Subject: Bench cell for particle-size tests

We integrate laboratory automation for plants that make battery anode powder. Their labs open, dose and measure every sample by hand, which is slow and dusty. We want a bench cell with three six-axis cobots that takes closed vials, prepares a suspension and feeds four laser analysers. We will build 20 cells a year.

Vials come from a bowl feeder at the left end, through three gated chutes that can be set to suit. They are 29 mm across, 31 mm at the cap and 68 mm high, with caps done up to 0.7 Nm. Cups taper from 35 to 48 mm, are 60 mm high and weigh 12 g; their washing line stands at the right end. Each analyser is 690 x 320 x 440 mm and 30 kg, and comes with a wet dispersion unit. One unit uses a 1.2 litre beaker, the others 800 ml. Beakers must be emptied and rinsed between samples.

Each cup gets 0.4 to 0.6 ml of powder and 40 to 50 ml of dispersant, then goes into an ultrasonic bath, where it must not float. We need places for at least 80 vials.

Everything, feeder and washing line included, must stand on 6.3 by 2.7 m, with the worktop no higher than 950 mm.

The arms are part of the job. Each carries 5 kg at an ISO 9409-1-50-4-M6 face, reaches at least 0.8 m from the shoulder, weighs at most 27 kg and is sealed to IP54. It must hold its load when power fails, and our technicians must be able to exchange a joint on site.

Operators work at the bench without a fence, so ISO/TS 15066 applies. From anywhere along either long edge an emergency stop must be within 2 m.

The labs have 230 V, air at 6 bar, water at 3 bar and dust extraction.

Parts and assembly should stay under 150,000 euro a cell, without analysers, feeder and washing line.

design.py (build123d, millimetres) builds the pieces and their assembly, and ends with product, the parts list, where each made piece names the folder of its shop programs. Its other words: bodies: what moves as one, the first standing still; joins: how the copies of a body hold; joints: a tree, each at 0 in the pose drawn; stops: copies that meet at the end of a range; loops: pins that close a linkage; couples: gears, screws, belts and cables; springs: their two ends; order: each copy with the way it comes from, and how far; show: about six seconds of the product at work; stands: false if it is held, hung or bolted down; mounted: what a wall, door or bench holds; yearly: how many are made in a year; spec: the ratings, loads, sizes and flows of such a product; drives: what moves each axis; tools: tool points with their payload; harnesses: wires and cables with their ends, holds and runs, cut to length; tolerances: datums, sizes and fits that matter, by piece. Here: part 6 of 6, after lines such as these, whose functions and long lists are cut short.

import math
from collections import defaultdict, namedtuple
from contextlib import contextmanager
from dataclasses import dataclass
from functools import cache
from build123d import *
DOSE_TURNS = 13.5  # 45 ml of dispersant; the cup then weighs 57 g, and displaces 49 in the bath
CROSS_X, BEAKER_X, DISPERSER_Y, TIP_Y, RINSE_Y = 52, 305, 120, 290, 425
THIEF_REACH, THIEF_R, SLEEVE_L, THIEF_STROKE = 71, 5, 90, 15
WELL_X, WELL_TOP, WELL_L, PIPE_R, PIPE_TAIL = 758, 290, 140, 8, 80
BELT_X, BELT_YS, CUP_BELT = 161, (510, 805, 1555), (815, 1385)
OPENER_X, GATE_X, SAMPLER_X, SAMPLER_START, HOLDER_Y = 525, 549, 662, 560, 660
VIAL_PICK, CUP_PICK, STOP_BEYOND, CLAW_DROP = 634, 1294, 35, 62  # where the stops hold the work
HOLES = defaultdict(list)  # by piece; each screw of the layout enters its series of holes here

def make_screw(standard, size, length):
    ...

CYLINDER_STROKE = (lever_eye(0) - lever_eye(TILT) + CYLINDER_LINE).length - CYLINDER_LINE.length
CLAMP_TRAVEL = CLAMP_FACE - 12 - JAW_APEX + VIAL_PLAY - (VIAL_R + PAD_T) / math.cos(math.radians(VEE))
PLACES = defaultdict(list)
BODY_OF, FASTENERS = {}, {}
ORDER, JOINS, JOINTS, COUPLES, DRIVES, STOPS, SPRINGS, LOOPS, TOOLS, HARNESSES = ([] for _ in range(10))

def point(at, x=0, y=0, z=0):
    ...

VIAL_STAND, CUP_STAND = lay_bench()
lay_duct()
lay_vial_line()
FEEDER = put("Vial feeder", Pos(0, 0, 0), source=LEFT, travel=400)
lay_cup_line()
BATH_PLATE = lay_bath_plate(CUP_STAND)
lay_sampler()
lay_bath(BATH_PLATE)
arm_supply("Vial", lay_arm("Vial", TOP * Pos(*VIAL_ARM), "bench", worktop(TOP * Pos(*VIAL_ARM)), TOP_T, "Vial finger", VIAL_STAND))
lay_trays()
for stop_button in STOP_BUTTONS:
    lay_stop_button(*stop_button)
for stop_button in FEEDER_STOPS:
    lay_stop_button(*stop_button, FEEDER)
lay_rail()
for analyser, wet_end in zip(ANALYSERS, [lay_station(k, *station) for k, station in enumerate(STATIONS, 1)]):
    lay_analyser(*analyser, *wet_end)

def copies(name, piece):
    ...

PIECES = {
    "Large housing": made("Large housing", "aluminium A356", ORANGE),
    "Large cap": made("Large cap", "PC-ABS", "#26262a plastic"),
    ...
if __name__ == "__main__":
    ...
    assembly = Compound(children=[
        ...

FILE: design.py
        *copies("Set screw M5x16", make_screw("ISO4026", 5, 16)),  # Set screw M5x16
        *copies("Sunk screw M3x12", make_screw("ISO10642", 3, 12)),  # Sunk screw M3x12
        *copies("Sunk screw M5x12", make_screw("ISO10642", 5, 12)),  # Sunk screw M5x12
        *copies("Sunk screw M5x16 A4", make_screw("ISO10642", 5, 16)),  # Sunk screw M5x16 A4
        *copies("Sunk screw M5x25", make_screw("ISO10642", 5, 25)),  # Sunk screw M5x25
        *copies("Sunk screw M5x25 A4", make_screw("ISO10642", 5, 25)),  # Sunk screw M5x25 A4
        *copies("Sunk screw M6x25", make_screw("ISO10642", 6, 25)),  # Sunk screw M6x25
        *copies("Sunk screw M6x25 A4", make_screw("ISO10642", 6, 25)),  # Sunk screw M6x25 A4
    ])


def tool_down(arm, base, shoulder, elbow, roll):
    """Joint values that hang the gripper plumb."""
    return {f"{arm} J{k}": angle for k, angle in enumerate((base, shoulder, elbow, -90 - shoulder - elbow, 90, roll), 1)}


def tool_level(arm, base, shoulder, elbow, swing):
    """Joint values that hold the gripper level and a cup in it upright."""
    return {f"{arm} J{k}": angle for k, angle in enumerate((base, shoulder, elbow, -180 - shoulder - elbow, swing, 90), 1)}


def jaws(name, closed):
    return {f"{name} jaw 1": closed, f"{name} jaw 2": closed}


def belts(angle):
    return {f"Belt {k}": angle for k in range(1, 5)}


def heads(*stations, down=True):
    return {f"Station {k} rod": CYLINDER_STROKE * down for k in stations}


# The rail's long row of screws meets a bought frame: its holes are wide and held to a true position
TOLERANCES = {name: {"features": [{"at": point(h.at, z=-h.depth / 2), "position": 0.4} for h in HOLES[name] if h.kind == "coarse"]}
              for name in ("Rail bed", "Worktop front right", "Worktop rear right")}

OVER_TRAY, OVER_HOLDER = tool_down("Vial", -95.1, -25.5, 53.4, -95.1), tool_down("Vial", -256.3, -5.6, 57.7, 13.7)
OVER_RACK, OVER_BATH = tool_down("Cup", 159.9, -6.4, 65.6, 69.9), tool_down("Cup", 96.2, -42.7, 123.7, -83.8)
OVER_SHUTTLE = tool_level("Rail", 65.3, -21.3, 31, -114.7)

product = {
    "name": "Laboratory cell with three cobots",
    "yearly": 20,
    "pieces": {**PIECES, **FASTENERS},
    "bodies": {body: [copy for copy in BODY_OF if BODY_OF[copy] == body] for body in dict.fromkeys(BODY_OF.values())},
    "joins": JOINS, "joints": JOINTS, "stops": STOPS, "loops": LOOPS, "couples": COUPLES, "springs": SPRINGS,
    "drives": DRIVES, "tools": TOOLS, "harnesses": HARNESSES, "order": ORDER, "tolerances": TOLERANCES,
    "stands": False, "mounted": ["Service frame-1", "Vial feeder-1", "Washer cabinet-1"],  # these three stand on the floor, apart
    "show": [
        {"move": {"vial clamp": CLAMP_TRAVEL, "opener lift": -47, "sampler cross": VIAL_PICK - SAMPLER_X, **jaws("picker", 2.8), "cup transfer": 185,
                  **tool_down("Vial", -40, -20, 80, 0), **tool_down("Cup", 20, -20, 95, 70), "Station 1 cross": 120, "Station 1 lift": -70},
         "seconds": 1.3},
        {"move": {"rail": -120, **jaws("opener", 2.8), "sampler lift": -148, "vial lift": 90, "cup lift": -115, "tapper": 20, "Cup J1": 45,
                  "Station 2 cross": 80}, "seconds": 0.9},
        {"move": {"rail": -280, "opener chuck": 540, "opener lift": -42, "thief": THIEF_STROKE, "vial transfer": BELT_YS[1] - HOLDER_Y,
                  **jaws("cup transfer", 3), "tapper": 0, "Cup J1": 70, "Station 2 cross": TIP_Y - DISPERSER_Y}, "seconds": 0.9},
        {"move": {"rail": -400, "opener lift": 0, "thief": 0, "vial lift": 6, "picker chuck": 90, "cup lift": 0, "Station 2 lift": 100}, "seconds": 0.7},
        {"move": {"rail": -580, "sampler lift": 0, **jaws("picker", 0), "vial lift": 90, "cup transfer": 355, "vial clamp": 0, **belts(120),
                  "Station 2 tip": 45}, "seconds": 1},
        {"move": {"rail": -720, "sampler cross": 130, "vial transfer": 0, "cup lift": -122, **belts(220), "Vial J1": -110, "Station 2 tip": 85},
         "seconds": 0.8},
        {"move": {"rail": -860, "sampler cross": 270, "vial transfer": -140, **jaws("cup transfer", 0), "cup lift": 0, "Vial J1": -170,
                  "Station 2 tip": 125}, "seconds": 0.8},
        {"move": {"rail": -1220, "sampler cross": CUP_PICK - SAMPLER_X, "vial transfer": -500, "picker chuck": 0, "cup transfer": 0, **OVER_HOLDER,
                  "Station 2 tip": 180, "Station 3 cross": 190}, "seconds": 2},
        {"move": {"rail": -1370, "sampler lift": -125, "vial transfer": -630, **tool_down("Vial", -256.3, -4.5, 49.1, 13.7)}, "seconds": 0.8},
        {"move": {"rail": -1460, "thief": THIEF_STROKE, **jaws("Vial", 2)}, "seconds": 0.5},
        {"move": {"rail": -1580, "sampler lift": 0, "vial transfer": BELT_YS[1] - BELT_YS[2], **OVER_HOLDER}, "seconds": 0.7},
        {"move": {"rail": -1685, "sampler cross": WELL_X - SAMPLER_X, **OVER_TRAY, **OVER_RACK, **OVER_SHUTTLE, **heads(4), "Station 2 tip": 40,
                  "dosing pump": 360 * DOSE_TURNS}, "seconds": 2.8},
        {"move": {"sampler lift": -140, **tool_down("Vial", -95.1, -31.8, 40.7, -95.1), **tool_down("Cup", 159.9, -3.1, 43.4, 69.9),
                  **tool_level("Rail", 65.3, -32.4, 23.1, -114.7), "Station 2 tip": 0}, "seconds": 0.8},
        {"move": {**jaws("Vial", 0), **jaws("Cup", 3), **jaws("Rail", 2)}, "seconds": 0.2},
        {"move": {**OVER_TRAY, **tool_down("Cup", 150, -25, 110, 60), **OVER_SHUTTLE}, "seconds": 0.7},
        {"move": {"rail": -1500, **OVER_BATH, **tool_level("Rail", 45.5, -1.1, 15, -44.5), "cup shuttle": 200, "Station 3 lift": 60}, "seconds": 1.1},
        {"move": {**tool_down("Cup", 96.2, -31.7, 90.8, -83.8), **tool_level("Rail", 45.5, -19.3, 2.7, -44.5), "Station 1 cross": 0, "Station 1 lift": 0},
         "seconds": 0.7},
        {"move": {"Rail J6": 210, **jaws("Cup", 0)}, "seconds": 0.8},
    ],
    "spec": {
        "grams": 1500000,  # an estimate: three arms of 24 kg, four analysers of 30 kg, and the bench with all else on it
        "flows": [{"of": "water", "bar": bar, "in": point(PLACES[part][0], z=start), "out": point(PLACES[part][0], z=end), "bore": bore}
                  for part, bar, start, end, bore in (("Rinsing nozzle", 3, -88, 15, 1.2), ("Drain", 0, 1, -63, 18), ("Water union", 3, -58, 21, 4))],
    },
}
